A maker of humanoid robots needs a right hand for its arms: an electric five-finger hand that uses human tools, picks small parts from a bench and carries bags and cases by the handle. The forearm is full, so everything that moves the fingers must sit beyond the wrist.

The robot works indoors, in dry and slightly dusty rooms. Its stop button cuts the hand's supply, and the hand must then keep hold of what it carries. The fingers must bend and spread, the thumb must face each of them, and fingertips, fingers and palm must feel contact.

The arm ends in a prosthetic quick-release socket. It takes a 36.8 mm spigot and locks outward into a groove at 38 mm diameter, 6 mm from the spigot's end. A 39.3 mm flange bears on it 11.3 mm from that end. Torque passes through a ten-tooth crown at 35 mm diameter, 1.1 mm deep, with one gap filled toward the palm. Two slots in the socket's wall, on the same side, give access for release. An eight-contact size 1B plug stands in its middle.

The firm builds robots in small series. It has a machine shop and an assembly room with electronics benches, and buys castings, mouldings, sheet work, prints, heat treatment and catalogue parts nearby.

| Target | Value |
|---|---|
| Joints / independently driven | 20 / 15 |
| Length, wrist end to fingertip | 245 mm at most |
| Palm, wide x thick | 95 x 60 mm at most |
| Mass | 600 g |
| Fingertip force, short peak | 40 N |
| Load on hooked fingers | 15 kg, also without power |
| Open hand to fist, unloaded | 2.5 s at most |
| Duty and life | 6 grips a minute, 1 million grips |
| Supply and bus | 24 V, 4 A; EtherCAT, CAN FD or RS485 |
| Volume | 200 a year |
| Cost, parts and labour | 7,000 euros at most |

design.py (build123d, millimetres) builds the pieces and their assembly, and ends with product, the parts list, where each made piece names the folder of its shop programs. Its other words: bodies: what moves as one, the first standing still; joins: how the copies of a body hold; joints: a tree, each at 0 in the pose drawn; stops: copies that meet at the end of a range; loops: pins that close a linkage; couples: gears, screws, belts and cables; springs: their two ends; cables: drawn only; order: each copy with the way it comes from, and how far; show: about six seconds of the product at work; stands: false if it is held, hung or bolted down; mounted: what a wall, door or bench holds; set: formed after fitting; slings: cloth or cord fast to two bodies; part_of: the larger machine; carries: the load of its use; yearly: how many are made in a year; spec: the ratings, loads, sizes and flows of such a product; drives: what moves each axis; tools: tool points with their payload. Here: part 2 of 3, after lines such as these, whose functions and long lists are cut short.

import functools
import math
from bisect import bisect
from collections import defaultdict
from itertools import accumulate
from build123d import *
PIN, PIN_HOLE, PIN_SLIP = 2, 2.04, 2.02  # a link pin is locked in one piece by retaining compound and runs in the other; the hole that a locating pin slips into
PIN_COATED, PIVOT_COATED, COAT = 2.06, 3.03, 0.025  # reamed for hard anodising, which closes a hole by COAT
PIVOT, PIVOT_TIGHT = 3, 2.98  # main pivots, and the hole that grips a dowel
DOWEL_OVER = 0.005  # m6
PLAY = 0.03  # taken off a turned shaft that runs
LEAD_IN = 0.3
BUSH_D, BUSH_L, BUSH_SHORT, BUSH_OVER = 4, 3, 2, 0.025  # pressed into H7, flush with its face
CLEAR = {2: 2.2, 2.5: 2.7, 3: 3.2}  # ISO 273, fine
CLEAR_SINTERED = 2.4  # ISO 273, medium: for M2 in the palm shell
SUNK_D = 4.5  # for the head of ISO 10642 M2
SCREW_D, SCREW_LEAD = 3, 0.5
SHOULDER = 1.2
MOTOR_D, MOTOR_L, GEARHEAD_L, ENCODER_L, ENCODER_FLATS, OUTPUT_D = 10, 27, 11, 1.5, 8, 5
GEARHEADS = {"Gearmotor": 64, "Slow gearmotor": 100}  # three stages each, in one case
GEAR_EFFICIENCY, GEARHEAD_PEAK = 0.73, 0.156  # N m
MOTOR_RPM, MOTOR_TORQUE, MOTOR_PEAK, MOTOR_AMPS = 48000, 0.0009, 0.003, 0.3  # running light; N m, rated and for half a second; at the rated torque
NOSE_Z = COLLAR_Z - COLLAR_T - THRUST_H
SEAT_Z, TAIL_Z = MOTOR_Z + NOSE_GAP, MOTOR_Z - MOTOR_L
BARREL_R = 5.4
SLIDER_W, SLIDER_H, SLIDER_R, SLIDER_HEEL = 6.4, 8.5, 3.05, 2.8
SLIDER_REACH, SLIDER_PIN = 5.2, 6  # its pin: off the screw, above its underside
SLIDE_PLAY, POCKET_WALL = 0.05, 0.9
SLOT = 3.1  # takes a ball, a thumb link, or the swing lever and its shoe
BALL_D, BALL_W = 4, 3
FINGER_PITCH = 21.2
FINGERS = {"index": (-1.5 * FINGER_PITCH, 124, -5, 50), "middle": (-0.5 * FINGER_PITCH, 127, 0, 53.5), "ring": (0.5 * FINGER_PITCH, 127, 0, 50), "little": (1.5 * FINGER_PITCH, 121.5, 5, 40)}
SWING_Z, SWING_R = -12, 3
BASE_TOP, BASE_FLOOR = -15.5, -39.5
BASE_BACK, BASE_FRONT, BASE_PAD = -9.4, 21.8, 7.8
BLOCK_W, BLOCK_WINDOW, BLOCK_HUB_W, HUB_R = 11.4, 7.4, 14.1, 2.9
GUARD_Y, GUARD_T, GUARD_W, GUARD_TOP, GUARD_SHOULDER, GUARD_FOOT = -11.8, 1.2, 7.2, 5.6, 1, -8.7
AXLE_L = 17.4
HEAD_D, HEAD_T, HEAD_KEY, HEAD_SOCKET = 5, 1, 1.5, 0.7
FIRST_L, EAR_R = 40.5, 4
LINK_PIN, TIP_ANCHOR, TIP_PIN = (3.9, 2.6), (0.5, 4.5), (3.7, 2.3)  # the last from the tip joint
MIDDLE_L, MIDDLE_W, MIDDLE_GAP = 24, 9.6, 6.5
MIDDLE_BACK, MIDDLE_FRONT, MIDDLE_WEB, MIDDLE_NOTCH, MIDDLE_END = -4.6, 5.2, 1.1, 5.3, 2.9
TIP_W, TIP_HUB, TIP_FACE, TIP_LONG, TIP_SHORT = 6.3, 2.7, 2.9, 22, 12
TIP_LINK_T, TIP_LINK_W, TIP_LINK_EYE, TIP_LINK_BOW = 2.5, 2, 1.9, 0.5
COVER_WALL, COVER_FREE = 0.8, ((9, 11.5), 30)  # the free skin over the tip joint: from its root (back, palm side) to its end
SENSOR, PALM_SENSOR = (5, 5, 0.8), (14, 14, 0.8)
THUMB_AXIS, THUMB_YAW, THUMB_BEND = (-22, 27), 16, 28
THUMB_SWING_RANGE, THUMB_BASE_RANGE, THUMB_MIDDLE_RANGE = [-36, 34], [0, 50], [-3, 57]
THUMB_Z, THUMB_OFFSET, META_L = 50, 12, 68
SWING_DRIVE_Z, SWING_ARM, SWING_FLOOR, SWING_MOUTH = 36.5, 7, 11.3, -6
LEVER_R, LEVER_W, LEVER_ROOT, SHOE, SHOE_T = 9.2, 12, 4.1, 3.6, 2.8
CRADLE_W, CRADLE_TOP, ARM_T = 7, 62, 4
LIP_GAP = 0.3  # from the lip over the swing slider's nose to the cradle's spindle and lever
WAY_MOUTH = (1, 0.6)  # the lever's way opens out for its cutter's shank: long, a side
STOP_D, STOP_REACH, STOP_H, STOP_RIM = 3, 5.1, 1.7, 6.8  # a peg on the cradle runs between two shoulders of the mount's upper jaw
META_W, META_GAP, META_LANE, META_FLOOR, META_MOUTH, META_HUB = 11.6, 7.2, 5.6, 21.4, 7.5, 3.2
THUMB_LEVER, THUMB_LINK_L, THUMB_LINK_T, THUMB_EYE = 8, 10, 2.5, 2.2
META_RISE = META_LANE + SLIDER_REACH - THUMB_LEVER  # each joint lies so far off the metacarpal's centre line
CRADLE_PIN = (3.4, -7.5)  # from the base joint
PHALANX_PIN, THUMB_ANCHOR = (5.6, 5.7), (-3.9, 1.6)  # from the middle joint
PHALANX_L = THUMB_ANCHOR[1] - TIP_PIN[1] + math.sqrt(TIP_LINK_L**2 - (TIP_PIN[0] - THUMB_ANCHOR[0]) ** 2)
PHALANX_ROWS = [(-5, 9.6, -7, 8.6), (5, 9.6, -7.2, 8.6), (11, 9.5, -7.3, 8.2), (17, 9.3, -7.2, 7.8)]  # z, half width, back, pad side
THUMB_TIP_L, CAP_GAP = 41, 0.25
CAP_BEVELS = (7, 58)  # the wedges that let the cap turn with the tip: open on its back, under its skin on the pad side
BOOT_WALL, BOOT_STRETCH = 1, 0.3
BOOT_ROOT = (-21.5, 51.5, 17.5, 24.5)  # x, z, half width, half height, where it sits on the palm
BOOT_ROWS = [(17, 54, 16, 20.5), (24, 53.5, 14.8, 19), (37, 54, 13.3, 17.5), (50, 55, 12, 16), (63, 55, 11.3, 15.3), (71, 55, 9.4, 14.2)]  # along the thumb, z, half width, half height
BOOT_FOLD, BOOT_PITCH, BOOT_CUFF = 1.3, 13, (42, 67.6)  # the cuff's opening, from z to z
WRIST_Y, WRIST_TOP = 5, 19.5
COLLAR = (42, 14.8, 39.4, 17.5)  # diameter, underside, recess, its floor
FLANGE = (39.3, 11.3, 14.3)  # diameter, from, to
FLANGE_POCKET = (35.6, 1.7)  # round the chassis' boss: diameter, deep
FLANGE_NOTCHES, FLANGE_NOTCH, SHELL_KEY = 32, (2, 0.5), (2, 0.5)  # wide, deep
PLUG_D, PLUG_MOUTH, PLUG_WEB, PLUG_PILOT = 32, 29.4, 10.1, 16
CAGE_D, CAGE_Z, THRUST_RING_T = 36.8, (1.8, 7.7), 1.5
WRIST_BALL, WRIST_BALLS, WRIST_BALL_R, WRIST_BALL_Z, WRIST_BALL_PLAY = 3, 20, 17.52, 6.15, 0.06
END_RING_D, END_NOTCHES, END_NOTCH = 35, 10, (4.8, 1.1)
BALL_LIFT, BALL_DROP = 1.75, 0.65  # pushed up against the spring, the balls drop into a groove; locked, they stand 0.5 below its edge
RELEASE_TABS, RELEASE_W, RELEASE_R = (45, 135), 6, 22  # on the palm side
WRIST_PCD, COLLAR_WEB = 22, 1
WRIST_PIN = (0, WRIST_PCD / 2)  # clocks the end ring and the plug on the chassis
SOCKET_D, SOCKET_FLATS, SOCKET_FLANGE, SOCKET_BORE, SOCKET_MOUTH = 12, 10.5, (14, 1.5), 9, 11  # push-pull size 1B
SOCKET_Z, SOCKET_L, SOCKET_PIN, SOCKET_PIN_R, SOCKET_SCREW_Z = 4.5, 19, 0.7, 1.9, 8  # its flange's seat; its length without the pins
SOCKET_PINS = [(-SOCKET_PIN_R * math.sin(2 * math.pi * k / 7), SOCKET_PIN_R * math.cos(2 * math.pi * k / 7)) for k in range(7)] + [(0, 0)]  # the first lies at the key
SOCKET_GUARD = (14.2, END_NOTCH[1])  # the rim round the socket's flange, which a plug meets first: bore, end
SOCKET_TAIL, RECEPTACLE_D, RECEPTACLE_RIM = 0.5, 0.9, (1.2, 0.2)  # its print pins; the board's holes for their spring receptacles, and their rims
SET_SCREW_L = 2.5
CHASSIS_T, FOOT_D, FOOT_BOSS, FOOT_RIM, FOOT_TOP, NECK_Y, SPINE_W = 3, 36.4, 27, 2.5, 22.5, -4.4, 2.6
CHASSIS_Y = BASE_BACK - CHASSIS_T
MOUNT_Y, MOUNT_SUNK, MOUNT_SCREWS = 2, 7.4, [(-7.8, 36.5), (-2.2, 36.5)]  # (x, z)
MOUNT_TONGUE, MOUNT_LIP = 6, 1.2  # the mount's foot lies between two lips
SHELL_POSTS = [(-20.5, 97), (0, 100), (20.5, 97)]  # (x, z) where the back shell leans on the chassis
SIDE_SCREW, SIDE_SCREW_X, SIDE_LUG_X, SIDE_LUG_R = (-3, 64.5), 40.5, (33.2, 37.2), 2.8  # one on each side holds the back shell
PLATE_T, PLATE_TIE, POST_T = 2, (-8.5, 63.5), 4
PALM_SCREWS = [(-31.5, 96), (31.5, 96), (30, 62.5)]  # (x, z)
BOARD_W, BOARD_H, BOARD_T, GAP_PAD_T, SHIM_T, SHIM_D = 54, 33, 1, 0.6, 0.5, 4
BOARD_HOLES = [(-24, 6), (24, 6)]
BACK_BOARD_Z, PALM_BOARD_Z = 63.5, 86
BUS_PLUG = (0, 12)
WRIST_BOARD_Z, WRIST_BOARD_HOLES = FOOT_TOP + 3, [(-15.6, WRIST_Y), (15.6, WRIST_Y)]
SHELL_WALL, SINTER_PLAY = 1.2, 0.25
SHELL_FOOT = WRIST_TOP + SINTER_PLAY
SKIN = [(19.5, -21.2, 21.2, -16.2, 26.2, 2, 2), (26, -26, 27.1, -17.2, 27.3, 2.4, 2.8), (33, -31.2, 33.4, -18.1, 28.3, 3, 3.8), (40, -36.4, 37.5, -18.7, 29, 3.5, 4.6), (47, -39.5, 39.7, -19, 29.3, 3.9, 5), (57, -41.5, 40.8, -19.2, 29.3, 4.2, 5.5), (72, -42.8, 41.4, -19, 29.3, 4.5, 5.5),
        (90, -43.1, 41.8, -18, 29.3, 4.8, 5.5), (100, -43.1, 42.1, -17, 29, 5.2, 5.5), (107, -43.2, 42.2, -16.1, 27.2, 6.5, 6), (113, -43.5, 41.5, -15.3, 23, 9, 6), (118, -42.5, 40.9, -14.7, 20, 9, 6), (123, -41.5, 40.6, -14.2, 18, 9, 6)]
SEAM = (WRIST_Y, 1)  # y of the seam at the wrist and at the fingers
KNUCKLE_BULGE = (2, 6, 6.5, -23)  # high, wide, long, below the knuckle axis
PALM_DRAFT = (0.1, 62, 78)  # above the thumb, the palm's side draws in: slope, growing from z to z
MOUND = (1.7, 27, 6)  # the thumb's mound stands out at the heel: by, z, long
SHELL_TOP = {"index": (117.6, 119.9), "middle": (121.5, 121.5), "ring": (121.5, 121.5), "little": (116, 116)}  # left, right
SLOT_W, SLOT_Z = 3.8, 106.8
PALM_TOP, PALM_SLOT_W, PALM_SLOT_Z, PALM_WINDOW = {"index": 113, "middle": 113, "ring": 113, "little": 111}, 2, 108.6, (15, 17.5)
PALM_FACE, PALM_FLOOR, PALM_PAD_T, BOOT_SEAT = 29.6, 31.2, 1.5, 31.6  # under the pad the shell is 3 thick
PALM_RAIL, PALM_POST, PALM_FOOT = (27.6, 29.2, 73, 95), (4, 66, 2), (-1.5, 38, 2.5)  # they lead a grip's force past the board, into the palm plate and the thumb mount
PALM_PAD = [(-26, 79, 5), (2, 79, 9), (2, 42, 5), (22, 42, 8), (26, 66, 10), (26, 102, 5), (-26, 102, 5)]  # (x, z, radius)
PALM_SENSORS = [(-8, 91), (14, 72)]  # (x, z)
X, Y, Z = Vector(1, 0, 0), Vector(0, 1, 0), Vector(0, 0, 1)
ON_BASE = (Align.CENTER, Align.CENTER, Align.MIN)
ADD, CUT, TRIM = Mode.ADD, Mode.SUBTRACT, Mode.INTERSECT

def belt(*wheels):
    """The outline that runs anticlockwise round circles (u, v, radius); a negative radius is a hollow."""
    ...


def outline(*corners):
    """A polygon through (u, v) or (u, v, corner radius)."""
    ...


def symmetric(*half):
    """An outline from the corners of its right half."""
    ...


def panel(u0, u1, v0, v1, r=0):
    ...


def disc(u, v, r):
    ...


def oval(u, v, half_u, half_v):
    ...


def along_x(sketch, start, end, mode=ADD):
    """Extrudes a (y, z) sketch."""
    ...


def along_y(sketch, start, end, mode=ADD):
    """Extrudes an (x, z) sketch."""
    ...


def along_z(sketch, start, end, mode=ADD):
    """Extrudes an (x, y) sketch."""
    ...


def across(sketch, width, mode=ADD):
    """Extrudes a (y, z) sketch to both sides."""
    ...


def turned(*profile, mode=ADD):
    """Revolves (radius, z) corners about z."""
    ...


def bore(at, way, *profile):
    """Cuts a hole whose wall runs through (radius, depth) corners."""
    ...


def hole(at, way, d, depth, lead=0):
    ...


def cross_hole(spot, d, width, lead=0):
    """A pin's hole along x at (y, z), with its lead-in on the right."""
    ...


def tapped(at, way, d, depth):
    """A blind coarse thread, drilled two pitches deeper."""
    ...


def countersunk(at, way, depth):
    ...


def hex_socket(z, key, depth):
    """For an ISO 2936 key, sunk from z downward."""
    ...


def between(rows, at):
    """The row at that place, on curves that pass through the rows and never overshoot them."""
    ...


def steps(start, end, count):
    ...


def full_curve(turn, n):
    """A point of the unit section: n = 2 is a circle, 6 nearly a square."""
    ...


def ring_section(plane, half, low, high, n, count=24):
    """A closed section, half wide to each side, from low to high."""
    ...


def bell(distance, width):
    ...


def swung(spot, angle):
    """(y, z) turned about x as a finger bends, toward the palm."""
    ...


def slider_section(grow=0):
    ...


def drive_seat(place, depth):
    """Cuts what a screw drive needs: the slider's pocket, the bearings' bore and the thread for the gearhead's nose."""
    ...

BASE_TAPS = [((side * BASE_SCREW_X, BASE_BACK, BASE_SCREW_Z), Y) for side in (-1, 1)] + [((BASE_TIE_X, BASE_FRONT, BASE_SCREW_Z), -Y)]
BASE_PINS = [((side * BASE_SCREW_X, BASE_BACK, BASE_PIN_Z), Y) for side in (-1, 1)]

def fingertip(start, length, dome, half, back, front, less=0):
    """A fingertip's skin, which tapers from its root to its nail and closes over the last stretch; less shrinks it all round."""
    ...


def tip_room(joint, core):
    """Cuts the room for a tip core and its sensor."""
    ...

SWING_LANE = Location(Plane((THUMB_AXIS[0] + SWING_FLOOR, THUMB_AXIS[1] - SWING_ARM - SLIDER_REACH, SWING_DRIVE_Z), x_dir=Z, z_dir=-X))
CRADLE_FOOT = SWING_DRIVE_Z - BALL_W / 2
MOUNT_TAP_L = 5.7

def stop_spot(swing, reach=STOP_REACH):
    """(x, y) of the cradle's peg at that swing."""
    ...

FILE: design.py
def make_thumb_mount():
    """A C-frame for the cradle, with the swing drive's pocket in its lower jaw. The pocket is slotted for the lever, so its roof is thick and hooks round the slider's nose."""
    (ax, ay), z, r = THUMB_AXIS, SWING_DRIVE_Z, CRADLE_W / 2
    y, floor, mouth, half = SWING_LANE.position.Y, ax + SWING_FLOOR, ax + SWING_MOUTH, SLIDER_W / 2 + SLIDE_PLAY + POCKET_WALL
    post, top, low = (PLATE_TIE[0] - 4, PLATE_TIE[0] + 4), CRADLE_TOP + 0.1, CRADLE_FOOT - SLIDE_PLAY
    face, foot, lip = BASE_FRONT + PLATE_T, low - ARM_T, CRADLE_FOOT + BALL_W + LIP_GAP
    front, heel, tongue, root = face + POST_T, face + POST_T / 2, MOUNT_TONGUE / 2, MOUNT_Y + 2 * MOUNT_LIP
    inward, outward = THUMB_SWING_RANGE
    with BuildPart() as mount:
        along_x(panel(y - SLIDER_HEEL - SLIDE_PLAY - POCKET_WALL, y + SLIDER_REACH + half, z - half, z + BARREL_R, SLIDER_R), mouth, floor)
        along_x(outline((MOUNT_Y, z - tongue), (root, z - tongue, 3), (y - 4, foot, 2), (heel, foot), (heel, z + BARREL_R), (y - 4, z + BARREL_R, 2), (root, z + tongue, 3), (MOUNT_Y, z + tongue)), post[0], floor - SEAT_Z)
        along_x(outline((BASE_FRONT, foot), (heel, foot), (heel, z + BARREL_R), (front, z + 12, 4), (front, top + ARM_T), (face, top + ARM_T), (face, top - 4), (BASE_FRONT, top - 8, 2)), *post)
        along_z(outline((ax - r, y + SLIDER_REACH), (post[0], y + SLIDER_REACH), (post[0], heel), (ax + r + 2, heel, 3.1), (ax + r - 1, ay + r, r), (ax - r, ay + r, r)), foot, low)
        along_z(outline((mouth, face, 2), (post[0], face), (post[0], front), (ax + STOP_RIM, front, 3.1), (*stop_spot(inward - 30, STOP_RIM), 1), stop_spot(0, STOP_RIM + 1), (mouth, ay + STOP_D - 0.5, 0.5)), top, top + ARM_T)
        along_z(belt(*((*stop_spot(swing, k * STOP_REACH), STOP_D / 2) for swing, k in ((inward, 1), (inward, 3), (outward, 3), (outward, 1))), (ax, ay, STOP_D / 2 + 0.1 - STOP_REACH)), top, top + ARM_T, CUT)
        drive_seat(SWING_LANE, floor - mouth)
        along_z(panel(mouth, post[0], y + SLIDER_REACH, ay + CRADLE_W), low, lip, CUT)  # the lever's way
        along_z(panel(mouth, mouth + WAY_MOUTH[0], y + SLIDER_REACH, ay), low - WAY_MOUTH[1], lip + WAY_MOUTH[1], CUT)
        along_z(panel(mouth, post[0], ay - r - LIP_GAP, ay + CRADLE_W), low, z + BARREL_R, CUT)
        hole((ax, ay, foot), Z, PIVOT_TIGHT, ARM_T, LEAD_IN)
        hole((ax, ay, top + ARM_T), -Z, PIVOT_TIGHT, ARM_T, LEAD_IN)
        for x, height in MOUNT_SCREWS:
            tapped((x, MOUNT_Y, height), Y, 2.5, MOUNT_TAP_L)
        countersunk((PLATE_TIE[0], front, PLATE_TIE[1]), -Y, POST_T)
    return mount.part


def make_cradle():
    """About its swing axis, y along the thumb. The forked lever at its foot takes the slider's shoe."""
    r, pin, lever_top = CRADLE_W / 2, (THUMB_OFFSET + CRADLE_PIN[0], THUMB_Z + CRADLE_PIN[1]), CRADLE_FOOT + BALL_W
    back = Rot(0, 0, -THUMB_YAW)
    with BuildPart() as cradle:
        across(belt((r, CRADLE_FOOT + 1, 1), (*pin, THUMB_EYE), (THUMB_OFFSET, THUMB_Z, META_HUB), (STOP_REACH + STOP_D / 2 + 0.1, CRADLE_TOP - 0.2, 0.2), (r, CRADLE_TOP - 0.5, 0.5)) + panel(0, r, CRADLE_FOOT, CRADLE_TOP), CRADLE_W)
        along_z(disc(0, 0, r), CRADLE_FOOT, CRADLE_TOP)
        along_z(disc(0, STOP_REACH, STOP_D / 2), CRADLE_TOP, CRADLE_TOP + STOP_H)
        along_z(back * (symmetric((LEVER_W / 2, -LEVER_R), (LEVER_W / 2, 1 - LEVER_ROOT, 3), (r - 0.8, 2)) & disc(0, 0, LEVER_R)), CRADLE_FOOT, lever_top)
        along_z(back * panel(-SHOE / 2 - SLIDE_PLAY, SHOE / 2 + SLIDE_PLAY, -2 * LEVER_R, -LEVER_ROOT, 1.04), CRADLE_FOOT, lever_top, CUT)
        along_z(panel(-SLOT / 2, SLOT / 2, pin[0] - THUMB_EYE - 1.8, 2 * pin[0], 1.5), CRADLE_FOOT, pin[1] + THUMB_EYE + 2, CUT)
        for face, way in ((CRADLE_TOP, -Z), (CRADLE_FOOT, Z)):
            hole((0, 0, face), way, BUSH_D, CRADLE_TOP - CRADLE_FOOT, LEAD_IN)
        cross_hole((THUMB_OFFSET, THUMB_Z), BUSH_D, CRADLE_W, LEAD_IN)
        cross_hole(pin, PIN_HOLE, CRADLE_W, LEAD_IN)
    return cradle.part


META_LANES = {"base": Pos(0, -META_LANE, META_FLOOR) * Rot(180, 0, 0), "middle": Pos(0, META_LANE, META_L - META_FLOOR)}
META_ROOT, META_END = (-META_RISE, 0), (META_RISE, META_L)
META_ANCHOR = tuple(a + b for a, b in zip(META_END, swung(THUMB_ANCHOR, THUMB_BEND)))


def make_metacarpal():
    """Along z, +y on the pad side: two screw drives lie head to tail between a fork at each end."""
    waist, barrel, wall = META_LANE - 2.2, META_LANE + BARREL_R, SLIDER_W / 2 + SLIDE_PLAY + POCKET_WALL
    near, far = META_FLOOR - SEAT_Z, META_L - META_FLOOR + SEAT_Z
    with BuildPart() as bone:
        across(panel(-waist, waist, META_MOUTH, META_L - META_MOUTH), META_W)
        across(belt((*META_ROOT, META_HUB), (waist - 2, META_MOUTH + 3, 2), (-5.5, META_MOUTH + 3, 2)), META_W)
        across(belt((*META_END, META_HUB), (*META_ANCHOR, TIP_LINK_EYE), (2 - waist, META_L - META_MOUTH - 3, 2), (5.5, META_L - META_MOUTH - 3, 2)), META_W)
        along_z(outline((-META_W / 2, 0), (-META_W / 2, -barrel, BARREL_R), (META_W / 2, -barrel, BARREL_R), (META_W / 2, 0)), META_FLOOR, near)
        along_z(outline((META_W / 2, 0), (META_W / 2, barrel, BARREL_R), (-META_W / 2, barrel, BARREL_R), (-META_W / 2, 0)), far, META_L - META_FLOOR)
        for place in META_LANES.values():
            extrude(place * Pos(0, 0, -SHOULDER) * (slider_section(SLIDE_PLAY + POCKET_WALL) + panel(-wall, wall, -SLIDER_HEEL, SLIDER_REACH)), amount=META_FLOOR - META_MOUTH + SHOULDER, dir=Plane(place).z_dir)
        for start, end in ((-2 * META_HUB, META_MOUTH), (META_L - META_MOUTH, META_L + 3 * META_HUB)):
            across(panel(-2 * barrel, 2 * barrel, start, end), META_GAP, CUT)
        for place in META_LANES.values():
            drive_seat(place, META_FLOOR - META_MOUTH)
            hole((place * Pos(0, 0, SEAT_Z)).position, -Plane(place).z_dir, MOTOR_D + 0.4, META_L)
        cross_hole(META_ROOT, PIVOT_TIGHT, META_W, LEAD_IN)
        cross_hole(META_END, BUSH_D, META_W, LEAD_IN)
        cross_hole(META_ANCHOR, PIN_HOLE, META_W, LEAD_IN)
    return bone.part


def make_shoe():
    """Turns on the swing slider's pin, and slides in the cradle's fork."""
    with BuildPart() as shoe:
        along_z(panel(-SHOE / 2, SHOE / 2, -SHOE / 2, SHOE / 2, 0.3), -SHOE_T / 2, SHOE_T / 2)
        Hole(PIN_HOLE / 2)
    return shoe.part


def make_thumb_link():
    with BuildPart() as link:
        across(belt((0, 0, THUMB_EYE), (0, THUMB_LINK_L, THUMB_EYE)), THUMB_LINK_T)
        for z in (0, THUMB_LINK_L):
            cross_hole((0, z), PIN_HOLE, THUMB_LINK_T)
    return link.part


PHALANX_END, PHALANX_SENSOR = PHALANX_ROWS[-1][0], (7, 11.6)
SENSOR_BRIDGE = (6.1, 8.6)  # its underside and its near end


def under_tip_joint(radius, back, pad, size=15):
    """What lies below two faces that are tangent to a circle about the thumb's tip joint, and rise by those angles."""
    left, right = (swung(spot, angle) for spot, angle in (((-size, -radius), back), ((size, -radius), -pad)))
    corner = swung((0, -radius / math.cos(math.radians(back + pad) / 2)), (back - pad) / 2)
    return Pos(0, PHALANX_L) * outline(left, (left[0], -2 * size), (right[0], -2 * size), right, (*corner, radius))


def make_phalanx():
    """From the thumb's middle joint along z: ears outside the metacarpal's fork, a lever between, and the tip's fork."""
    wide, cheeks = 2 * PHALANX_ROWS[0][1] + 1, META_W + 0.2
    with BuildPart() as phalanx:
        add(Solid.make_loft([ring_section(Plane.XY.offset(z), half, back, front, 3) for z, half, back, front in PHALANX_ROWS]))
        across(belt((0, 0, EAR_R), (*PHALANX_PIN, THUMB_EYE + 0.1), (8, 14, 1), (8, 20, 1), (-7, 20, 1), (-7, 9, 1), (-7.5, 3, -3)), wide, TRIM)
        across(belt((0, PHALANX_L, MIDDLE_END), (-2.5, PHALANX_END - 3, 2), (2.5, PHALANX_END - 3, 2)), MIDDLE_W)
        for side in (-1, 1):  # the metacarpal's cheeks
            middle, width = side * (cheeks + META_GAP - 0.2) / 4, (cheeks - META_GAP + 0.2) / 2
            along_y(panel(middle - width / 2, middle + width / 2, -2 * EAR_R, 6.2, 1.1), -wide, wide, CUT)
        along_y(panel(-cheeks / 2, cheeks / 2, -2 * EAR_R, PHALANX_PIN[1] - THUMB_EYE - 0.1, 1.1), -wide, wide, CUT)
        along_y(panel(-cheeks / 2, cheeks / 2, -2 * EAR_R, 6.2, 1.1), -wide, 1.5, CUT)
        along_y(panel(-SLOT / 2, SLOT / 2, 0, SENSOR_BRIDGE[1], 1.05), -4.4, wide, CUT)
        along_z(panel(-SLOT / 2, SLOT / 2, -4.4, SENSOR_BRIDGE[0], 1.52), SENSOR_BRIDGE[1] - 1.1, PHALANX_L, CUT)
        along_y(panel(-MIDDLE_GAP / 2, MIDDLE_GAP / 2, PHALANX_L - 4.8, 2 * PHALANX_L, 1.6), -4.4, wide, CUT)
        along_y(panel(-SENSOR[0] / 2 - 0.5, SENSOR[0] / 2 + 0.5, PHALANX_SENSOR[1] - SENSOR[1] / 2 - 0.5, PHALANX_END + 1, 1.1), PHALANX_SENSOR[0], wide, CUT)
        cross_hole((0, 0), PIVOT, wide)
        cross_hole((0, PHALANX_L), PIN_HOLE, MIDDLE_W)
        cross_hole(PHALANX_PIN, PIN_HOLE, wide)
        for side in (-1, 1):
            hole((side * AXLE_L / 2, 0, 0), X * side, HEAD_D + 0.2, wide)
    return phalanx.part


def cap_skin(less=0):
    _, half, back, front = PHALANX_ROWS[-1]
    return fingertip(PHALANX_END, THUMB_TIP_L, 12, (half, 8.6), (back, -6.4), (front, 7.3), less)


@functools.cache
def make_thumb_cap():
    """40 Shore A, bonded to the tip core alone, so nothing stretches it. On the pad side a thin skirt closes the gap to the phalanx, and folds as the tip bends."""
    (_, half, _, front), reach = PHALANX_ROWS[-1], PHALANX_L - PHALANX_END - CAP_GAP
    with BuildPart() as hollow:
        across(under_tip_joint(reach, *CAP_BEVELS), 3 * half)
        across(belt((0, PHALANX_L, MIDDLE_END + CAP_GAP), (-4.6, PHALANX_END - 2, 1), (2 * front, PHALANX_END - 2, 1), (2 * front, PHALANX_L, 1)), MIDDLE_W + 2 * CAP_GAP)
        add(cap_skin(COVER_WALL), mode=TRIM)
    with BuildPart() as cap:
        add(cap_skin())
        add(hollow.part, mode=CUT)
        across(under_tip_joint(reach, CAP_BEVELS[0], 0), 3 * half, CUT)
        tip_room(PHALANX_L, TIP_SHORT)
    return cap.part


def boot_skin(less, past=0):
    """The bellows, from its seat on the palm to the metacarpal's end."""
    x, z, half, high = BOOT_ROOT
    sections = [ring_section(Plane((x, y, z), x_dir=-X, z_dir=Y), half - less, less - high, high - less, 2) for y in (PALM_FACE - past, BOOT_SEAT - 1.2, BOOT_SEAT)]
    first, last = BOOT_ROWS[0][0], BOOT_ROWS[-1][0]
    for s in steps(first, last, 25):
        z, half, high = between(BOOT_ROWS, s)
        fold = less + BOOT_FOLD * math.sin(math.pi * (s - BOOT_ROWS[1][0]) / BOOT_PITCH) ** 4 * min(1, (last - s) / 5)
        yaw = math.radians(THUMB_YAW)
        tilt = yaw * min(1, 0.6 + (s - first) / 30)
        reach = s - less * (s > last - 0.01)
        plane = Plane((THUMB_AXIS[0] - reach * math.sin(yaw), THUMB_AXIS[1] + reach * math.cos(yaw), z), x_dir=(-math.cos(tilt), -math.sin(tilt), 0), z_dir=(-math.sin(tilt), math.cos(tilt), 0))
        sections.append(ring_section(plane, half - fold, fold - high, high - fold, 2))
    return Solid.make_loft(sections)


def boot_cuff():
    """The opening that grips the metacarpal."""
    half, end = META_W / 2 - BOOT_STRETCH, Pos(*THUMB_AXIS, 0) * Rot(0, 0, THUMB_YAW) * Plane.XZ.offset(-BOOT_ROWS[-1][0] - 1).location
    return Solid.extrude(end * panel(-half, half, *BOOT_CUFF, 4), Plane(end).z_dir * 3)


@functools.cache
def make_boot():
    with BuildPart() as boot:
        add(boot_skin(0))
        add(boot_skin(BOOT_WALL, 0.5), mode=CUT)
        add(boot_cuff(), mode=CUT)
    return boot.part


# ---------------------------------------------------------------- wrist
WRIST_SCREWS = [(WRIST_PCD / 2 * math.cos(math.radians(a)), WRIST_PCD / 2 * math.sin(math.radians(a))) for a in (45, 135, 225, 315)]
WAVE_Z, PLUG_TOP = CAGE_Z[1] + THRUST_RING_T, FOOT_TOP - 2


def make_wrist_collar():
    """Its rim closes the hand below the shells."""
    d, low, recess, floor = COLLAR
    with BuildPart() as collar:
        turned((PLUG_PILOT / 2, low), (d / 2 - 0.5, low), (d / 2, low + 0.5), (d / 2, WRIST_TOP), (recess / 2 + LEAD_IN, WRIST_TOP), (recess / 2, WRIST_TOP - LEAD_IN), (recess / 2, floor), (PLUG_PILOT / 2, floor))
        along_z(disc(0, 0, recess / 2) - disc(0, 0, FOOT_BOSS / 2), low + COLLAR_WEB, floor, CUT)
        along_z(panel(-SHELL_KEY[0] / 2, SHELL_KEY[0] / 2, -d, 0), WRIST_TOP - SHELL_KEY[1], WRIST_TOP, CUT)
        for spot in WRIST_SCREWS:
            hole((*spot, low), Z, CLEAR[3], floor - low)
        hole((*WRIST_PIN, low), Z, CLEAR[2], floor - low)
    return collar.part


def make_wrist_plug():
    """The flange that the arm's socket bears on. Its boss centres the end ring, and holds the wrist socket by a set screw on that one's flat."""
    (d, low, high), seat, (wide, deep), (guard, end) = FLANGE, COLLAR[1], FLANGE_NOTCH, SOCKET_GUARD
    pilot, inner = (PLUG_PILOT - PLAY) / 2, (SOCKET_D + SLIDE_PLAY) / 2
    with BuildPart() as plug:
        turned((inner + LEAD_IN, SOCKET_Z), (guard / 2, SOCKET_Z), (guard / 2, end), (pilot - LEAD_IN, end), (pilot, end + LEAD_IN), (pilot, low), (d / 2, low), (d / 2, high), (d / 2 - 0.7, high), (d / 2 - 0.7, seat), (pilot, seat),
               (pilot, PLUG_TOP - 0.5), (pilot - 0.5, PLUG_TOP), (inner, PLUG_TOP), (inner, SOCKET_Z + LEAD_IN))
        along_z(disc(0, 0, FLANGE_POCKET[0] / 2) - disc(0, 0, FOOT_BOSS / 2), seat - FLANGE_POCKET[1], seat, CUT)
        with Locations((0, 0, high - deep)), PolarLocations(d / 2, FLANGE_NOTCHES):
            Cylinder(wide / 2, seat, align=ON_BASE, mode=CUT)
        for spot in WRIST_SCREWS:
            hole((*spot, low), Z, CLEAR[3], seat - low)
        hole((*WRIST_PIN, low), Z, PIN_HOLE, seat - low)
        hole((0, 0, SOCKET_SCREW_Z), X, 2, PLUG_PILOT / 2)
    return plug.part


def make_thrust_ring():
    """Bonded on the cage. Its two tabs stand out through slots of the arm's socket: pushed toward the hand, they lift the cage and let the hand go."""
    inner, outer = PLUG_D / 2 + 0.2, CAGE_D / 2
    with BuildPart() as ring:
        along_z(disc(0, 0, outer), CAGE_Z[1], WAVE_Z)
        for angle in RELEASE_TABS:
            along_z(Rot(0, 0, angle) * panel(inner, RELEASE_R, -RELEASE_W / 2, RELEASE_W / 2, 1.5), CAGE_Z[1], WAVE_Z)
        fillet([edge for edge in ring.edges().filter_by(Axis.Z) if abs(math.hypot(edge.center().X, edge.center().Y) - outer) < 0.01 and edge.center().Y > 1], 1.6)
        hole((0, 0, CAGE_Z[1]), Z, 2 * inner, THRUST_RING_T)
    return ring.part


def make_ball_cage():
    """Each ball drops into a pocket from above, looks out of its side, and can give way inward."""
    (low, high), r = CAGE_Z, WRIST_BALL / 2 + WRIST_BALL_PLAY
    with BuildPart() as pocket:
        Cylinder(r, high, align=ON_BASE)
        Sphere(r)
        along_x(disc(0, 0, r) + panel(-r, r, 0, high), -WRIST_BALL, 0)
    with BuildPart() as cage:
        turned((PLUG_D / 2 + 0.05, low), (CAGE_D / 2, low), (CAGE_D / 2, high), (PLUG_D / 2 + 0.05, high))
        with Locations((0, 0, WRIST_BALL_Z)), PolarLocations(WRIST_BALL_R, WRIST_BALLS):
            add(pocket.part, mode=CUT)
    return cage.part


def make_end_ring():
    """A hardened cup: the balls' race, and the crown of dogs that takes the torque about the forearm. The dog on the palm side is left out, so that the hand goes on one way only.
    The arm's socket pushes the cage up, so that the balls give way; the spring then drives them onto the race and out into the arm's groove."""
    (wide, deep), top, race, inner = END_NOTCH, FLANGE[1], PLUG_D / 2, (PLUG_PILOT + SLIDE_PLAY) / 2
    with BuildPart() as ring:
        turned((PLUG_MOUTH / 2, 0), (END_RING_D / 2 - LEAD_IN, 0), (END_RING_D / 2, LEAD_IN), (END_RING_D / 2, CAGE_Z[0]), (race, CAGE_Z[0]), (race, top - LEAD_IN), (race - LEAD_IN, top), (inner, top), (inner, PLUG_WEB), (PLUG_MOUTH / 2, PLUG_WEB))
        revolve(Plane.XZ * disc(WRIST_BALL_R - BALL_DROP, WRIST_BALL_Z + BALL_LIFT, WRIST_BALL / 2), Axis.Z, mode=CUT)
        with PolarLocations(END_RING_D / 2, END_NOTCHES):
            Box(2 * wide, wide, deep, align=ON_BASE, mode=CUT)
        along_z(panel(-wide, wide, 0, END_RING_D), 0, deep, CUT)
        for spot in WRIST_SCREWS:
            hole((*spot, PLUG_WEB), Z, CLEAR[3], top - PLUG_WEB)
        hole((*WRIST_PIN, PLUG_WEB), Z, PIN_COATED, top - PLUG_WEB)
    return ring.part


def make_wave_spring():
    """Three waves, drawn at its working height."""
    thick = 0.3
    wave = (FLANGE[1] - WAVE_Z - thick) / 2
    rims = [Edge.make_spline([(r * math.cos(a), r * math.sin(a), WAVE_Z + wave + wave * math.sin(-3 * a)) for a in steps(0, 2 * math.pi, 36)[:-1]], periodic=True) for r in (PLUG_D / 2 + 0.3, CAGE_D / 2 - 0.1)]
    with BuildPart() as spring:
        extrude(Face.make_surface_from_curves(*rims), amount=thick, dir=Z)
    return spring.part

def make_wrist_socket():
    """Keyed push-pull socket, size 1B, with eight contacts, whose pins reach into the bridge board's receptacles. The arm's plug is the kind without a latch."""
    (flange, thick), r, rear = SOCKET_FLANGE, SOCKET_D / 2, SOCKET_FLATS / 2
    mouth = SOCKET_Z - thick
    top, floor, face, neck = mouth + SOCKET_L, mouth + SOCKET_MOUTH, mouth + 5, SOCKET_Z + 9
    with BuildPart() as socket:
        turned((SOCKET_BORE / 2, mouth), (flange / 2, mouth), (flange / 2, SOCKET_Z), (r, SOCKET_Z), (r, neck), (rear - 0.2, neck), (rear - 0.2, top), (0, top), (0, face), (3, face), (3, floor), (SOCKET_BORE / 2, floor))
        for side in (-1, 1):
            along_z(panel(side * rear, side * flange, -r, r), SOCKET_Z, neck, CUT)
        along_z(panel(-0.8, 0.8, 4, SOCKET_BORE / 2 + 0.7), mouth, face, CUT)
        for spot in SOCKET_PINS:
            hole((*spot, face), Z, SOCKET_PIN + 0.1, 4)
            along_z(disc(*spot, SOCKET_TAIL / 2), top, WRIST_BOARD_Z + BOARD_T + 0.5)
    return socket.part


# ---------------------------------------------------------------- palm
def base_place(name):
    """A finger base leans about its swing axis."""
    x, z, lean, _ = FINGERS[name]
    return Pos(x, 0, z + SWING_Z) * Rot(0, lean, 0) * Pos(0, 0, -SWING_Z)


def base_screws(taps):
    return [(base_place(name) * Pos(*at)).position for name in FINGERS for at, _ in taps]


CHASSIS_WINDOWS = [(-22.5, -13, 37, 45.5), (4.5, 22.5, 37, 45.5)]  # the motors' leads come through to the board
CHASSIS_POCKETS, CHASSIS_WEB = [(4, 20.5, 48.5, 72), (4, 25.5, 48.5, 66)], 1  # on each side
FOOT_TAPS = [(x, WRIST_Y + y, COLLAR[3]) for x, y in WRIST_SCREWS]


def make_chassis():
    """The back plate that carries the four finger bases, on a foot that the wrist screws to."""
    ledge = {name: z + BASE_FLOOR - SHOULDER - 1 for name, (_, z, _, _) in FINGERS.items()}
    (left, _), (_, middle_top), (right, side_top) = SHELL_POSTS
    floor, tab, (lug_y, lug_z) = COLLAR[3], 3.2, SIDE_SCREW
    with BuildPart() as chassis:
        along_y(outline((-11, FOOT_TOP), (11, FOOT_TOP), (11, 26, 3.1), (24, 36, 5), (31, 52, 5), (37, 71, 3), (37, ledge["little"], 1), (right + tab, ledge["little"], 2.1), (right + tab, side_top + tab, 3), (right - tab, side_top + tab, 3),
                        (right - tab, ledge["ring"], 2.1), (tab, ledge["ring"], 2.1), (tab, middle_top + tab, 3), (-tab, middle_top + tab, 3), (-tab, ledge["middle"], 2.1), (left + tab, ledge["middle"], 2.1), (left + tab, side_top + tab, 3),
                        (left - tab, side_top + tab, 3), (left - tab, ledge["index"], 2.1), (-37.5, ledge["index"], 1), (-37.5, 73, 3), (-31, 52, 5), (-24, 36, 5), (-11, 26, 3.1)), CHASSIS_Y, BASE_BACK)
        along_z(disc(0, WRIST_Y, FOOT_D / 2) & panel(-FOOT_D, FOOT_D, CHASSIS_Y, FOOT_D), floor, FOOT_TOP)
        along_y(outline((-11, FOOT_TOP), (11, FOOT_TOP), (11, 26, 3.1), (SPINE_W / 2, 36, 4.1), (SPINE_W / 2, 73, 1), (-SPINE_W / 2, 73, 1), (-SPINE_W / 2, 40.5, 3.1), (-11, 40.5, 2)), BASE_BACK, NECK_Y)
        along_y(panel(-11, 1, 32.5, 40.5, 2), NECK_Y, MOUNT_Y + MOUNT_LIP)  # the thumb mount's seat
        along_y(Pos(0, SWING_DRIVE_Z) * panel(-FOOT_D, FOOT_D, -MOUNT_TONGUE / 2 - PLAY, MOUNT_TONGUE / 2 + PLAY), MOUNT_Y, MOUNT_Y + MOUNT_LIP, CUT)
        for window in (*CHASSIS_WINDOWS, (-6, 3, 25, 31.4)):
            along_y(panel(*window, 3.1), CHASSIS_Y, NECK_Y, CUT)
        for side in (-1, 1):
            along_y(panel(*sorted((side * 27, side * 31.4)), 61, 72, 2.1), CHASSIS_Y, BASE_BACK, CUT)
            for near, far, *height in CHASSIS_POCKETS:
                along_y(panel(*sorted((side * near, side * far)), *height, 3.1), CHASSIS_Y + CHASSIS_WEB, BASE_BACK, CUT)
        along_z(disc(0, WRIST_Y, FOOT_D) - disc(0, WRIST_Y, FOOT_BOSS / 2), floor, FOOT_TOP - FOOT_RIM, CUT)
        hole((0, WRIST_Y, floor), Z, PLUG_PILOT, FOOT_TOP - floor)
        for spot in FOOT_TAPS:
            hole(spot, Z, 3, FOOT_TOP - floor)
        hole((WRIST_PIN[0], WRIST_Y + WRIST_PIN[1], floor), Z, PIN_SLIP, FOOT_TOP - floor, LEAD_IN)
        for spot in base_screws(BASE_PINS):
            hole((spot.X, CHASSIS_Y, spot.Z), Y, PIN_HOLE, CHASSIS_T)
        for spot in WRIST_BOARD_HOLES:
            hole((*spot, FOOT_TOP), -Z, CLEAR[2], FOOT_RIM)
        for spot in base_screws(BASE_TAPS[:2]):
            countersunk((spot.X, CHASSIS_Y, spot.Z), Y, CHASSIS_T)
        for x, z in MOUNT_SCREWS:
            bore((x, CHASSIS_Y, z), Y, (2.5, 0), (2.5, MOUNT_SUNK), (CLEAR[2.5] / 2, MOUNT_SUNK), (CLEAR[2.5] / 2, MOUNT_Y - CHASSIS_Y))
        for x, z in BOARD_HOLES:
            hole((x, CHASSIS_Y, BACK_BOARD_Z + z), Y, 2, CHASSIS_T)
        for side in (-1, 1):
            along_y(panel(*sorted(side * x for x in SIDE_LUG_X), lug_z - SIDE_LUG_R, lug_z + SIDE_LUG_R), CHASSIS_Y + CHASSIS_T / 2, lug_y + SIDE_LUG_R)
            hole((side * SIDE_LUG_X[0], lug_y, lug_z), X * side, 2, SIDE_LUG_X[1] - SIDE_LUG_X[0])
    return chassis.part


PLATE_WINDOWS = [(-20, -2, 86, 96.5), (2, 20, 86, 96.5), (-22, -12, 72.5, 81), (10, 26, 72, 77.5)]
PLATE_TAPS = [(x, PALM_BOARD_Z + z) for x, z in BOARD_HOLES] + PALM_SCREWS + [PLATE_TIE]


def make_palm_plate():
    """Ties the bases to the thumb mount, and carries a driver board and the palm shell."""
    with BuildPart() as plate:
        along_y(outline((-34.5, 72, 3), (-12.5, 68, 2), (-12.5, 59.5, 2), (-4, 59.5, 2), (6.5, 63, 2), (8, 69, 3), (22, 69, 3), (27, 59, 2), (33.5, 59, 2), (34.5, 72, 3), (34.5, 100, 3), (-34.5, 100, 3)), BASE_FRONT, BASE_FRONT + PLATE_T)
        for window in PLATE_WINDOWS:
            along_y(panel(*window, 2), BASE_FRONT, BASE_FRONT + PLATE_T, CUT)
        for spot in base_screws(BASE_TAPS[2:]):
            countersunk((spot.X, BASE_FRONT + PLATE_T, spot.Z), -Y, PLATE_T)
        for x, z in PLATE_TAPS:
            hole((x, BASE_FRONT, z), Y, 2, PLATE_T)
    return plate.part


def seam_y(z):
    return SEAM[0] + (SEAM[1] - SEAM[0]) * (z - WRIST_TOP) / (SKIN[-1][0] - WRIST_TOP)


SLOTS_X = [k * FINGER_PITCH for k in (-1, 0, 1)]


def back_relief(x, z):
    """How far the back stands out of its plain section: knuckles, the valleys between them, and the ridge along the thumb side."""
    high, wide, long, below = KNUCKLE_BULGE
    rise = sum(high * bell(x - at, wide) * bell(z - knuckle - below, long) for at, knuckle, _, _ in FINGERS.values())
    rise -= sum(0.5 * bell(x - at, 3.5) * bell(z - 100, 16) + 2.2 * bell(x - at, 2.3) * bell(min(z - 109, 0), 4) for at in SLOTS_X)
    return rise + 0.7 * bell(x + 36.5 + (z - 68) * 0.16, 2.6) * bell(z - 68, 17)


def shell_section(z, side, less):
    """Half a section of the hand: side -1 is the back, 1 the palm. less gives the room inside, which reaches past the seam."""
    left, right, back, palm, full_back, full_palm = row = between(SKIN, z)
    slopes = [math.hypot(1, (b - a) / 0.2) for a, b in zip(row, between(SKIN, z + 0.2))]
    left, right, back, palm = left + less * slopes[0], right - less * slopes[1], back + less * slopes[2], palm - less * slopes[3]
    mid, count, fine = seam_y(z) + (SINTER_PLAY if side > 0 else 0), 64 if side < 0 else 28, []
    for turn in steps(0, math.pi, 400):
        c, s = full_curve(turn, full_back if side < 0 else full_palm)
        x, y = (left + right) / 2 + (right - left) / 2 * c, mid + ((back if side < 0 else palm) - mid) * s
        if side < 0:
            y -= back_relief(x, z) * s**2
        else:
            x -= MOUND[0] * bell(z - MOUND[1], MOUND[2]) * max(-c, 0) * bell(s - 0.5, 0.35) * min(1, 4 * s, (z - WRIST_TOP + 1) / 4)
            slope, start, end = PALM_DRAFT
            x += slope * (y - mid) * max(-c, 0) * math.sin(math.pi / 2 * min(max((z - start) / (end - start), 0), 1)) ** 2
        fine.append(Vector(x, y, z))
    run = [0, *accumulate((b - a).length for a, b in zip(fine, fine[1:]))]
    points = [fine[0]]
    for s in steps(0, run[-1], count)[1:-1]:
        k = bisect(run, s) - 1
        points.append(fine[k] + (fine[k + 1] - fine[k]) * ((s - run[k]) / (run[k + 1] - run[k])))
    points.append(fine[-1])
    if less:
        points = [points[0] - Y * side * run[-1] / count, *points, points[-1] - Y * side * run[-1] / count]
        points[0], points[-1] = (Vector(p.X, mid - side * 1.7, z) for p in (points[0], points[-1]))
    return Wire([Edge.make_spline(points, parameters=list(range(len(points)))), Edge.make_line(points[-1], points[0])])


@functools.cache
def shell_body(side, less=0):
    return Solid.make_loft([shell_section(z, side, less) for z in steps(SHELL_FOOT - (0.3 if less else 0), SKIN[-1][0] + (0.3 if less else 0), 40 if side < 0 else 30)])


def cuff(side):
    """The half ring by which a shell leans on the chassis' foot."""
    with BuildPart() as ring:
        along_z(disc(0, WRIST_Y, COLLAR[0] / 2 - 0.4) - disc(0, WRIST_Y, FOOT_D / 2 + SINTER_PLAY), SHELL_FOOT, SHELL_FOOT + 1.8)
        along_z(panel(-FOOT_D, FOOT_D, *sorted((WRIST_Y + side * 0.4, side * FOOT_D))), 0, FOOT_TOP, TRIM)
    return ring.part


def finger_slots(width, bottom, start, end):
    for x in SLOTS_X:
        along_y(panel(x - width / 2, x + width / 2, bottom, 2 * bottom, width / 2 - 0.01), start, end, CUT)


@functools.cache
def make_back_shell():
    tops = [(x + side * FINGER_PITCH / 2, SHELL_TOP[name][side > 0]) for name, (x, _, _, _) in FINGERS.items() for side in (-1, 1)]
    tops = [(-44, tops[0][1] - 4), (-41.5, tops[0][1] + 0.3, 3), *tops[1:4], *tops[5:7], (40.4, tops[7][1], 2), (43, tops[7][1] - 5)]
    with BuildPart() as room:
        add(shell_body(-1, SHELL_WALL))
        finger_slots(SLOT_W + 2 * (SHELL_WALL - 0.2), SLOT_Z - SHELL_WALL, -30, 0)
        for x, z in SHELL_POSTS:
            along_y(disc(x, z, 2), -30, CHASSIS_Y, CUT)
        for side in (-1, 1):
            along_x(disc(*SIDE_SCREW, SIDE_LUG_R + 0.7), *sorted((side * (SIDE_LUG_X[1] + SLIDE_PLAY), side * 50)), CUT)
    with BuildPart() as shell:
        add(shell_body(-1))
        add(room.part, mode=CUT)
        finger_slots(SLOT_W, SLOT_Z, -30, 30)
        along_y(outline(*tops, (50, 105), (50, 130), (-50, 130), (-50, 105)), -30, 30, CUT)
        for x, knuckle, _, _ in FINGERS.values():  # room for the ears and the guard as a finger swings
            along_x(outline((-6, knuckle), (-3.8, knuckle - 8.3, 1.2), (9, knuckle - 8.3), (9, knuckle)), x - FINGER_PITCH / 2 - 2 * (x < -FINGER_PITCH), x + FINGER_PITCH / 2, CUT)
            along_z(panel(x - BLOCK_HUB_W / 2, x + BLOCK_HUB_W / 2, GUARD_Y - 0.15, 0), knuckle + GUARD_FOOT - 1, knuckle, CUT)
        add(cuff(-1))
        along_y(symmetric((0.3, WRIST_TOP - SHELL_KEY[1] + SINTER_PLAY), (SHELL_KEY[0] / 2 - SINTER_PLAY, SHELL_FOOT), (SHELL_KEY[0] / 2 - SINTER_PLAY, SHELL_FOOT + 0.5)), WRIST_Y - COLLAR[0] / 2, WRIST_Y - COLLAR[2] / 2)
        for side in (-1, 1):
            countersunk((side * SIDE_SCREW_X, *SIDE_SCREW), X * -side, SIDE_SCREW_X - SIDE_LUG_X[1])
            hole((side * SIDE_SCREW_X, *SIDE_SCREW), X * side, SUNK_D + SINTER_PLAY, 5)
    return shell.part


@functools.cache
def make_palm_shell():
    x, z, half, high = BOOT_ROOT

    def roof(down):
        step, low, top = FINGER_PITCH, PALM_TOP["little"] - down, PALM_TOP["ring"] - down
        along_y(outline((-50, top), (step, top), (step, low), (50, low), (50, 130), (-50, 130)), -30, 40, CUT)

    with BuildPart() as room:
        add(shell_body(1, SHELL_WALL))
        roof(SHELL_WALL)
        finger_slots(PALM_SLOT_W + 2, PALM_SLOT_Z - 1, -30, 40)
        for spot in PALM_SCREWS:
            along_y(disc(*spot, 2.6), BASE_FRONT + PLATE_T, 40, CUT)
        for prop in (disc(*PALM_POST), *(panel(side * PALM_RAIL[0], side * PALM_RAIL[1], *PALM_RAIL[2:]) for side in (-1, 1))):
            along_y(prop, BASE_FRONT + PLATE_T, 40, CUT)
        along_y(disc(*PALM_FOOT), BASE_FRONT + PLATE_T + POST_T / 2, 40, CUT)
    with BuildPart() as shell:
        add(shell_body(1))
        along_y(outline(*PALM_PAD), 20, PALM_FLOOR)
        along_y(oval(x, z, half - BOOT_WALL - PLAY, high - BOOT_WALL - PLAY), 12, BOOT_SEAT)
        add(room.part, mode=CUT)
        roof(0)
        finger_slots(PALM_SLOT_W, PALM_SLOT_Z, -30, 40)
        along_y(oval(x, z, half - 2 * BOOT_WALL, high - 2 * BOOT_WALL), 8, 40, CUT)
        along_y(panel(x - half, x - half / 2, z + 3, z + high - 5), PALM_FACE + 0.7, 40, CUT)  # room for the thumb, bent and swung out
        for at, _, _, _ in FINGERS.values():
            along_z(panel(at - PALM_WINDOW[0] / 2, at + PALM_WINDOW[0] / 2, -5, PALM_WINDOW[1], 2), 105, 120, CUT)
        for u, v in PALM_SENSORS:
            along_y(panel(u - PALM_SENSOR[0] / 2 - 0.2, u + PALM_SENSOR[0] / 2 + 0.2, v - PALM_SENSOR[1] / 2 - 0.2, v + PALM_SENSOR[1] / 2 + 0.2), PALM_FLOOR - PALM_SENSOR[2], 40, CUT)
            hole((u, 26, v), Y, 2, 5)
        along_y(panel(-BUS_D, BUS_D, PALM_BOARD_Z - BOARD_H / 2 - 4, PALM_BOARD_Z + BUS_PLUG[1] - 2, BUS_D - 0.1), 26, PALM_FLOOR - 2.4, CUT)  # room over the board's lead
        for u, v in PALM_SCREWS:
            bore((u, PALM_FACE, v), -Y, (2.1, 0), (2.1, 4.1), (CLEAR_SINTERED / 2, 4.1), (CLEAR_SINTERED / 2, PALM_FACE - BASE_FRONT - PLATE_T))
        add(cuff(1))
    return shell.part


def make_palm_pad():
    with BuildPart() as pad:
        along_y(outline(*PALM_PAD), PALM_FLOOR, PALM_FLOOR + PALM_PAD_T)
    return pad.part


def make_driver_board():
    with BuildPart() as board:
        along_z(panel(-BOARD_W / 2, BOARD_W / 2, -BOARD_H / 2, BOARD_H / 2, 1), 0, BOARD_T)
        with Locations(*BOARD_HOLES):
            Hole(CLEAR[2] / 2)
    return board.part


def make_gap_pad():
    """Leads the drivers' heat from the board's bare side into the metal. It is squeezed to the thickness of the shims that it holds."""
    with BuildPart() as pad:
        along_z(panel(-BOARD_W / 2, BOARD_W / 2, -BOARD_H / 2, BOARD_H / 2, 1), 0, GAP_PAD_T)
        with Locations(*BOARD_HOLES):
            Hole(SHIM_D / 2 + 0.15)
    return pad.part


WRIST_BOARD = [(-20, -3.9, 2), (20, -3.9, 2), (22, 6, 4), (19, 16, 4), (10, 23.5, 4), (-10, 23.5, 4), (-19, 16, 4), (-22, 6, 4)]


def make_bridge_board():
    with BuildPart() as board:
        along_z(outline(*WRIST_BOARD), 0, BOARD_T)
        with Locations(*WRIST_BOARD_HOLES):
            Hole(CLEAR[2] / 2)
        with Locations((0, WRIST_Y)), Locations(*SOCKET_PINS):
            Hole(RECEPTACLE_D / 2)
    return board.part


# ---------------------------------------------------------------- standard parts
def make_dowel(d, length):
    lead, r = {2: 0.35, 3: 0.5}[d], (d + DOWEL_OVER) / 2
    with BuildPart() as pin:
        with Locations((0, 0, lead)):
            Cylinder(r, length - lead, align=ON_BASE)
        fillet(pin.edges().sort_by(Axis.Z)[-1], 0.08 * d)
        Cone(r - lead * math.tan(math.radians(15)), r, lead, align=ON_BASE)
    return pin.part


def make_bush(length=BUSH_L):
    with BuildPart() as bush:
        across(disc(0, 0, (BUSH_D + BUSH_OVER) / 2), length)
        chamfer(bush.edges().filter_by(GeomType.CIRCLE), 0.2)
        cross_hole((0, 0), PIVOT + PLAY, length)
    return bush.part


def make_set_screw():
    """ISO 4026 M2 x 2.5."""
    with BuildPart() as screw:
        turned((0, -SET_SCREW_L), (0.75, -SET_SCREW_L), (1, 0.25 - SET_SCREW_L), (1, 0), (0, 0))
        hex_socket(0, 0.9, 0.8)
    return screw.part


def make_cap_screw(d, length):
    """ISO 4762."""
    head, key = {2: (3.8, 1.5), 2.5: (4.5, 2), 3: (5.5, 2.5)}[d]
    with BuildPart() as screw:
        turned((0, -length), (0.38 * d, -length), (d / 2, 0.12 * d - length), (d / 2, 0), (head / 2, 0), (head / 2, 0.9 * d), (head / 2 - 0.08 * d, d), (0, d))
        hex_socket(d, key, 0.55 * d)
    return screw.part


def make_countersunk_screw(length):
    """ISO 10642 M2."""
    with BuildPart() as screw:
        turned((0, -length), (0.8, -length), (1, 0.2 - length), (1, -1.24), (2.24, 0), (0, 0))
        hex_socket(0, 1.3, 0.88)
    return screw.part


def make_pan_screw(d, length):
    """ISO 7045."""
    with BuildPart() as screw:
        turned((0, -length), (0.38 * d, -length), (d / 2, 0.12 * d - length), (d / 2, 0), (d / 2 + 1, 0), (d / 2 + 1, 0.35 * d), (0.62 * d, 0.8 * d), (0, 0.8 * d))
        with Locations((0, 0, 0.8 * d)):
            Box(d, 0.4, 0.9 * d, mode=CUT)
            Box(0.4, d, 0.9 * d, mode=CUT)
    return screw.part


def make_spacer():
    """Tapped M2, and soldered to the board."""
    with BuildPart() as spacer:
        Cylinder(2.15, WRIST_BOARD_Z - FOOT_TOP, align=ON_BASE)
        Hole(1)
    return spacer.part


def make_receptacle():
    """Soldered into the bridge board. Its spring fingers grip a pin of the wrist socket."""
    (rim, high), r, pin = RECEPTACLE_RIM, RECEPTACLE_D / 2 - 0.02, SOCKET_TAIL / 2
    with BuildPart() as receptacle:
        turned((pin, 0.3), (r - 0.05, 0), (r, 0), (r, BOARD_T), (rim / 2, BOARD_T), (rim / 2, BOARD_T + high), (pin, BOARD_T + high))
    return receptacle.part


def make_shim():
    with BuildPart() as shim:
        Cylinder(SHIM_D / 2, SHIM_T, align=ON_BASE)
        Hole(CLEAR[2] / 2)
    return shim.part


def make_sensor(size=SENSOR):
    with BuildPart() as sensor:
        along_z(panel(-size[0] / 2, size[0] / 2, -size[1] / 2, size[1] / 2, 0.5), 0, size[2])
    return sensor.part


def make_wrist_ball():
    with BuildPart() as ball:
        Sphere(WRIST_BALL / 2)
    return ball.part


# ---------------------------------------------------------------- where each copy goes, what it moves with, and how it gets there
places, bodies = defaultdict(list), defaultdict(list, palm=[])
joints, loops, couples, joins, drives, tools, springs, motor_tails = [], [], [], [], [], [], [], {}


def put(piece, place, body="palm"):
    places[piece].append(place)
    bodies[body].append(f"{piece}-{len(places[piece])}")
    return bodies[body][-1]


def point(frame, x=0, y=0, z=0):
    return [round(v, 4) for v in (frame * Pos(x, y, z)).position]


def heading(frame, way):
    return [round(v, 6) for v in (frame * Pos(way)).position - frame.position]


def step(copies, frame=Location(), way=None, travel=20):
    return {"put": [copies] if isinstance(copies, str) else list(copies), **({"from": heading(frame, way), "travel": travel} if way else {})}


def group(name, first, *steps_):
    return {"group": name, "steps": [step(first), *steps_]}


def hinge(name, on, moves, frame, spot=(0, 0), span=None, axis=-X):
    joints.append({"name": name, "type": "hinge", "on": on, "moves": moves, "at": point(frame, 0, *spot), "axis": heading(frame, axis), **({"range": span} if span else {})})


def close_loop(a, b, frame, spot):
    loops.append({"between": [a, b], "at": point(frame, 0, *spot), "axis": heading(frame, X)})


def link_place(frame, start, end):
    return frame * Pos(0, *start) * Rot(-math.degrees(math.atan2(end[0] - start[0], end[1] - start[1])), 0, 0)


def fixed_pin(size, place, body, into):
    """About its middle, put in from +x. A pivot is pressed; a link pin, whose thin eyes would not bear that, is locked with retaining compound."""
    pin = put(f"Dowel {size}", place * Rot(0, 90, 0) * Pos(0, 0, -int(size[2:]) / 2), body)
    joins.append([pin, into, "press" if int(size[0]) == PIVOT else "glue"])
    return pin


def pressed_bush(place, body, into, piece="Bush"):
    bush = put(piece, place, body)
    joins.append([bush, into, "press"])
    return bush


def bonded(piece, place, body, onto):
    copy = put(piece, place, body)
    joins.append([copy, onto, "glue"])
    return copy


def locked(piece, place, body, into):
    return bonded(piece, place, body, into)  # screwed in with medium threadlocker, which a key undoes


def screw_drive(tag, seat, body, housing, pin_z, stroke, screw_piece, motor_piece="Gearmotor"):
    """Gearmotor, lead screw between two thrust bearings, and slider. Gives the motor's two parts, the slider, its pin, and the steps that follow the slider: the screw is run up into it by its flat, and the motor goes on last."""
    turning, sliding, flip = f"{tag} screw", f"{tag} slider", Rot(180, 0, 0)
    motor = [locked(motor_piece, seat, body, housing), put(f"{motor_piece} output", seat, turning)]
    upper, lower = ([put("Thrust housing washer", place, body), put("Thrust shaft washer", place, turning)] for place in (seat * Pos(0, 0, -SHOULDER) * flip, seat * Pos(0, 0, NOSE_Z)))
    screw, slider = put(screw_piece, seat, turning), put("Slider", seat * Pos(0, 0, pin_z - SLIDER_PIN), sliding)
    pin = fixed_pin("2x6", seat * Pos(0, SLIDER_REACH, pin_z), sliding, slider)
    hinge(turning, body, turning, seat, axis=Z)
    joints.append({"name": sliding, "type": "slide", "on": body, "moves": sliding, "at": point(seat, z=pin_z), "axis": heading(seat, Z), "range": [round(z - pin_z, 2) for z in stroke]})
    couples.append({"follows": turning, "drive": sliding, "ratio": -360 / SCREW_LEAD, "between": [screw, slider]})  # it is the screw that drives the slider, over the stroke that the controller allows
    motor_tails[tag] = seat * Pos(0, 0, TAIL_Z)
    return motor, slider, pin, [step(part, seat, -Z, 45) for part in (upper, screw, lower, motor)]


SCREW_EFFICIENCY = 0.25  # thread and slider in PFPE grease, as are all pins: it locks itself. A rod pulls with 130 N and 440 N at the peak; behind the slow gearhead with 205 and 490 N


def gear_torques(ratio):
    """Rated and peak, N m."""
    return [min(torque * ratio * GEAR_EFFICIENCY, GEARHEAD_PEAK) for torque in (MOTOR_TORQUE, MOTOR_PEAK)]


def drive(joint, motor, lever, long_lever, **more):
    """Torque by the lever that a rod has on the joint, speed by its longest."""
    ratio, gain = GEARHEADS[motor[0].split("-")[0]], 2 * math.pi * SCREW_EFFICIENCY * lever / SCREW_LEAD
    rated, peak = (round(torque * gain, 2) for torque in gear_torques(ratio))
    drives.append({"joint": joint, "by": motor, "rated": rated, "peak": peak, "speed": round(math.degrees(MOTOR_RPM / 60 / ratio * SCREW_LEAD / long_lever)), **more})


def fingertip_parts(name, frame, joint_z, carrier, holder, anchor, anchor_body, core_piece, core_length, span):
    """Tip core, its sensor, and the link that bends it. Gives the link, the steps for the core, and the core."""
    tip, link_body, at = f"{name} tip", f"{name} tip link", frame * Pos(0, 0, joint_z)
    core, link = put(core_piece, at, tip), put("Tip link", link_place(frame, anchor, (TIP_PIN[0], joint_z + TIP_PIN[1])), link_body)
    sensor_place = at * Pos(0, TIP_FACE, core_length - 1 - SENSOR[1] / 2) * Rot(-90, 0, 0)
    sensor = bonded("Touch sensor", sensor_place, tip, core)
    pins = fixed_pin("2x9", at, carrier, holder), fixed_pin("2x6", at * Pos(0, *TIP_PIN), tip, core)
    hinge(f"{name} tip joint", carrier, tip, at, span=span)
    hinge(link_body, anchor_body, link_body, frame, anchor)
    close_loop(link_body, tip, at, TIP_PIN)
    tools.append({"on": core, "at": point(at, 0, TIP_FACE, core_length - 3), "payload_kg": 1})  # on each straight digit
    return link, [step(core, frame, Z), *(step(pin, frame, X) for pin in pins), step(sensor, frame, Y, 10)], core
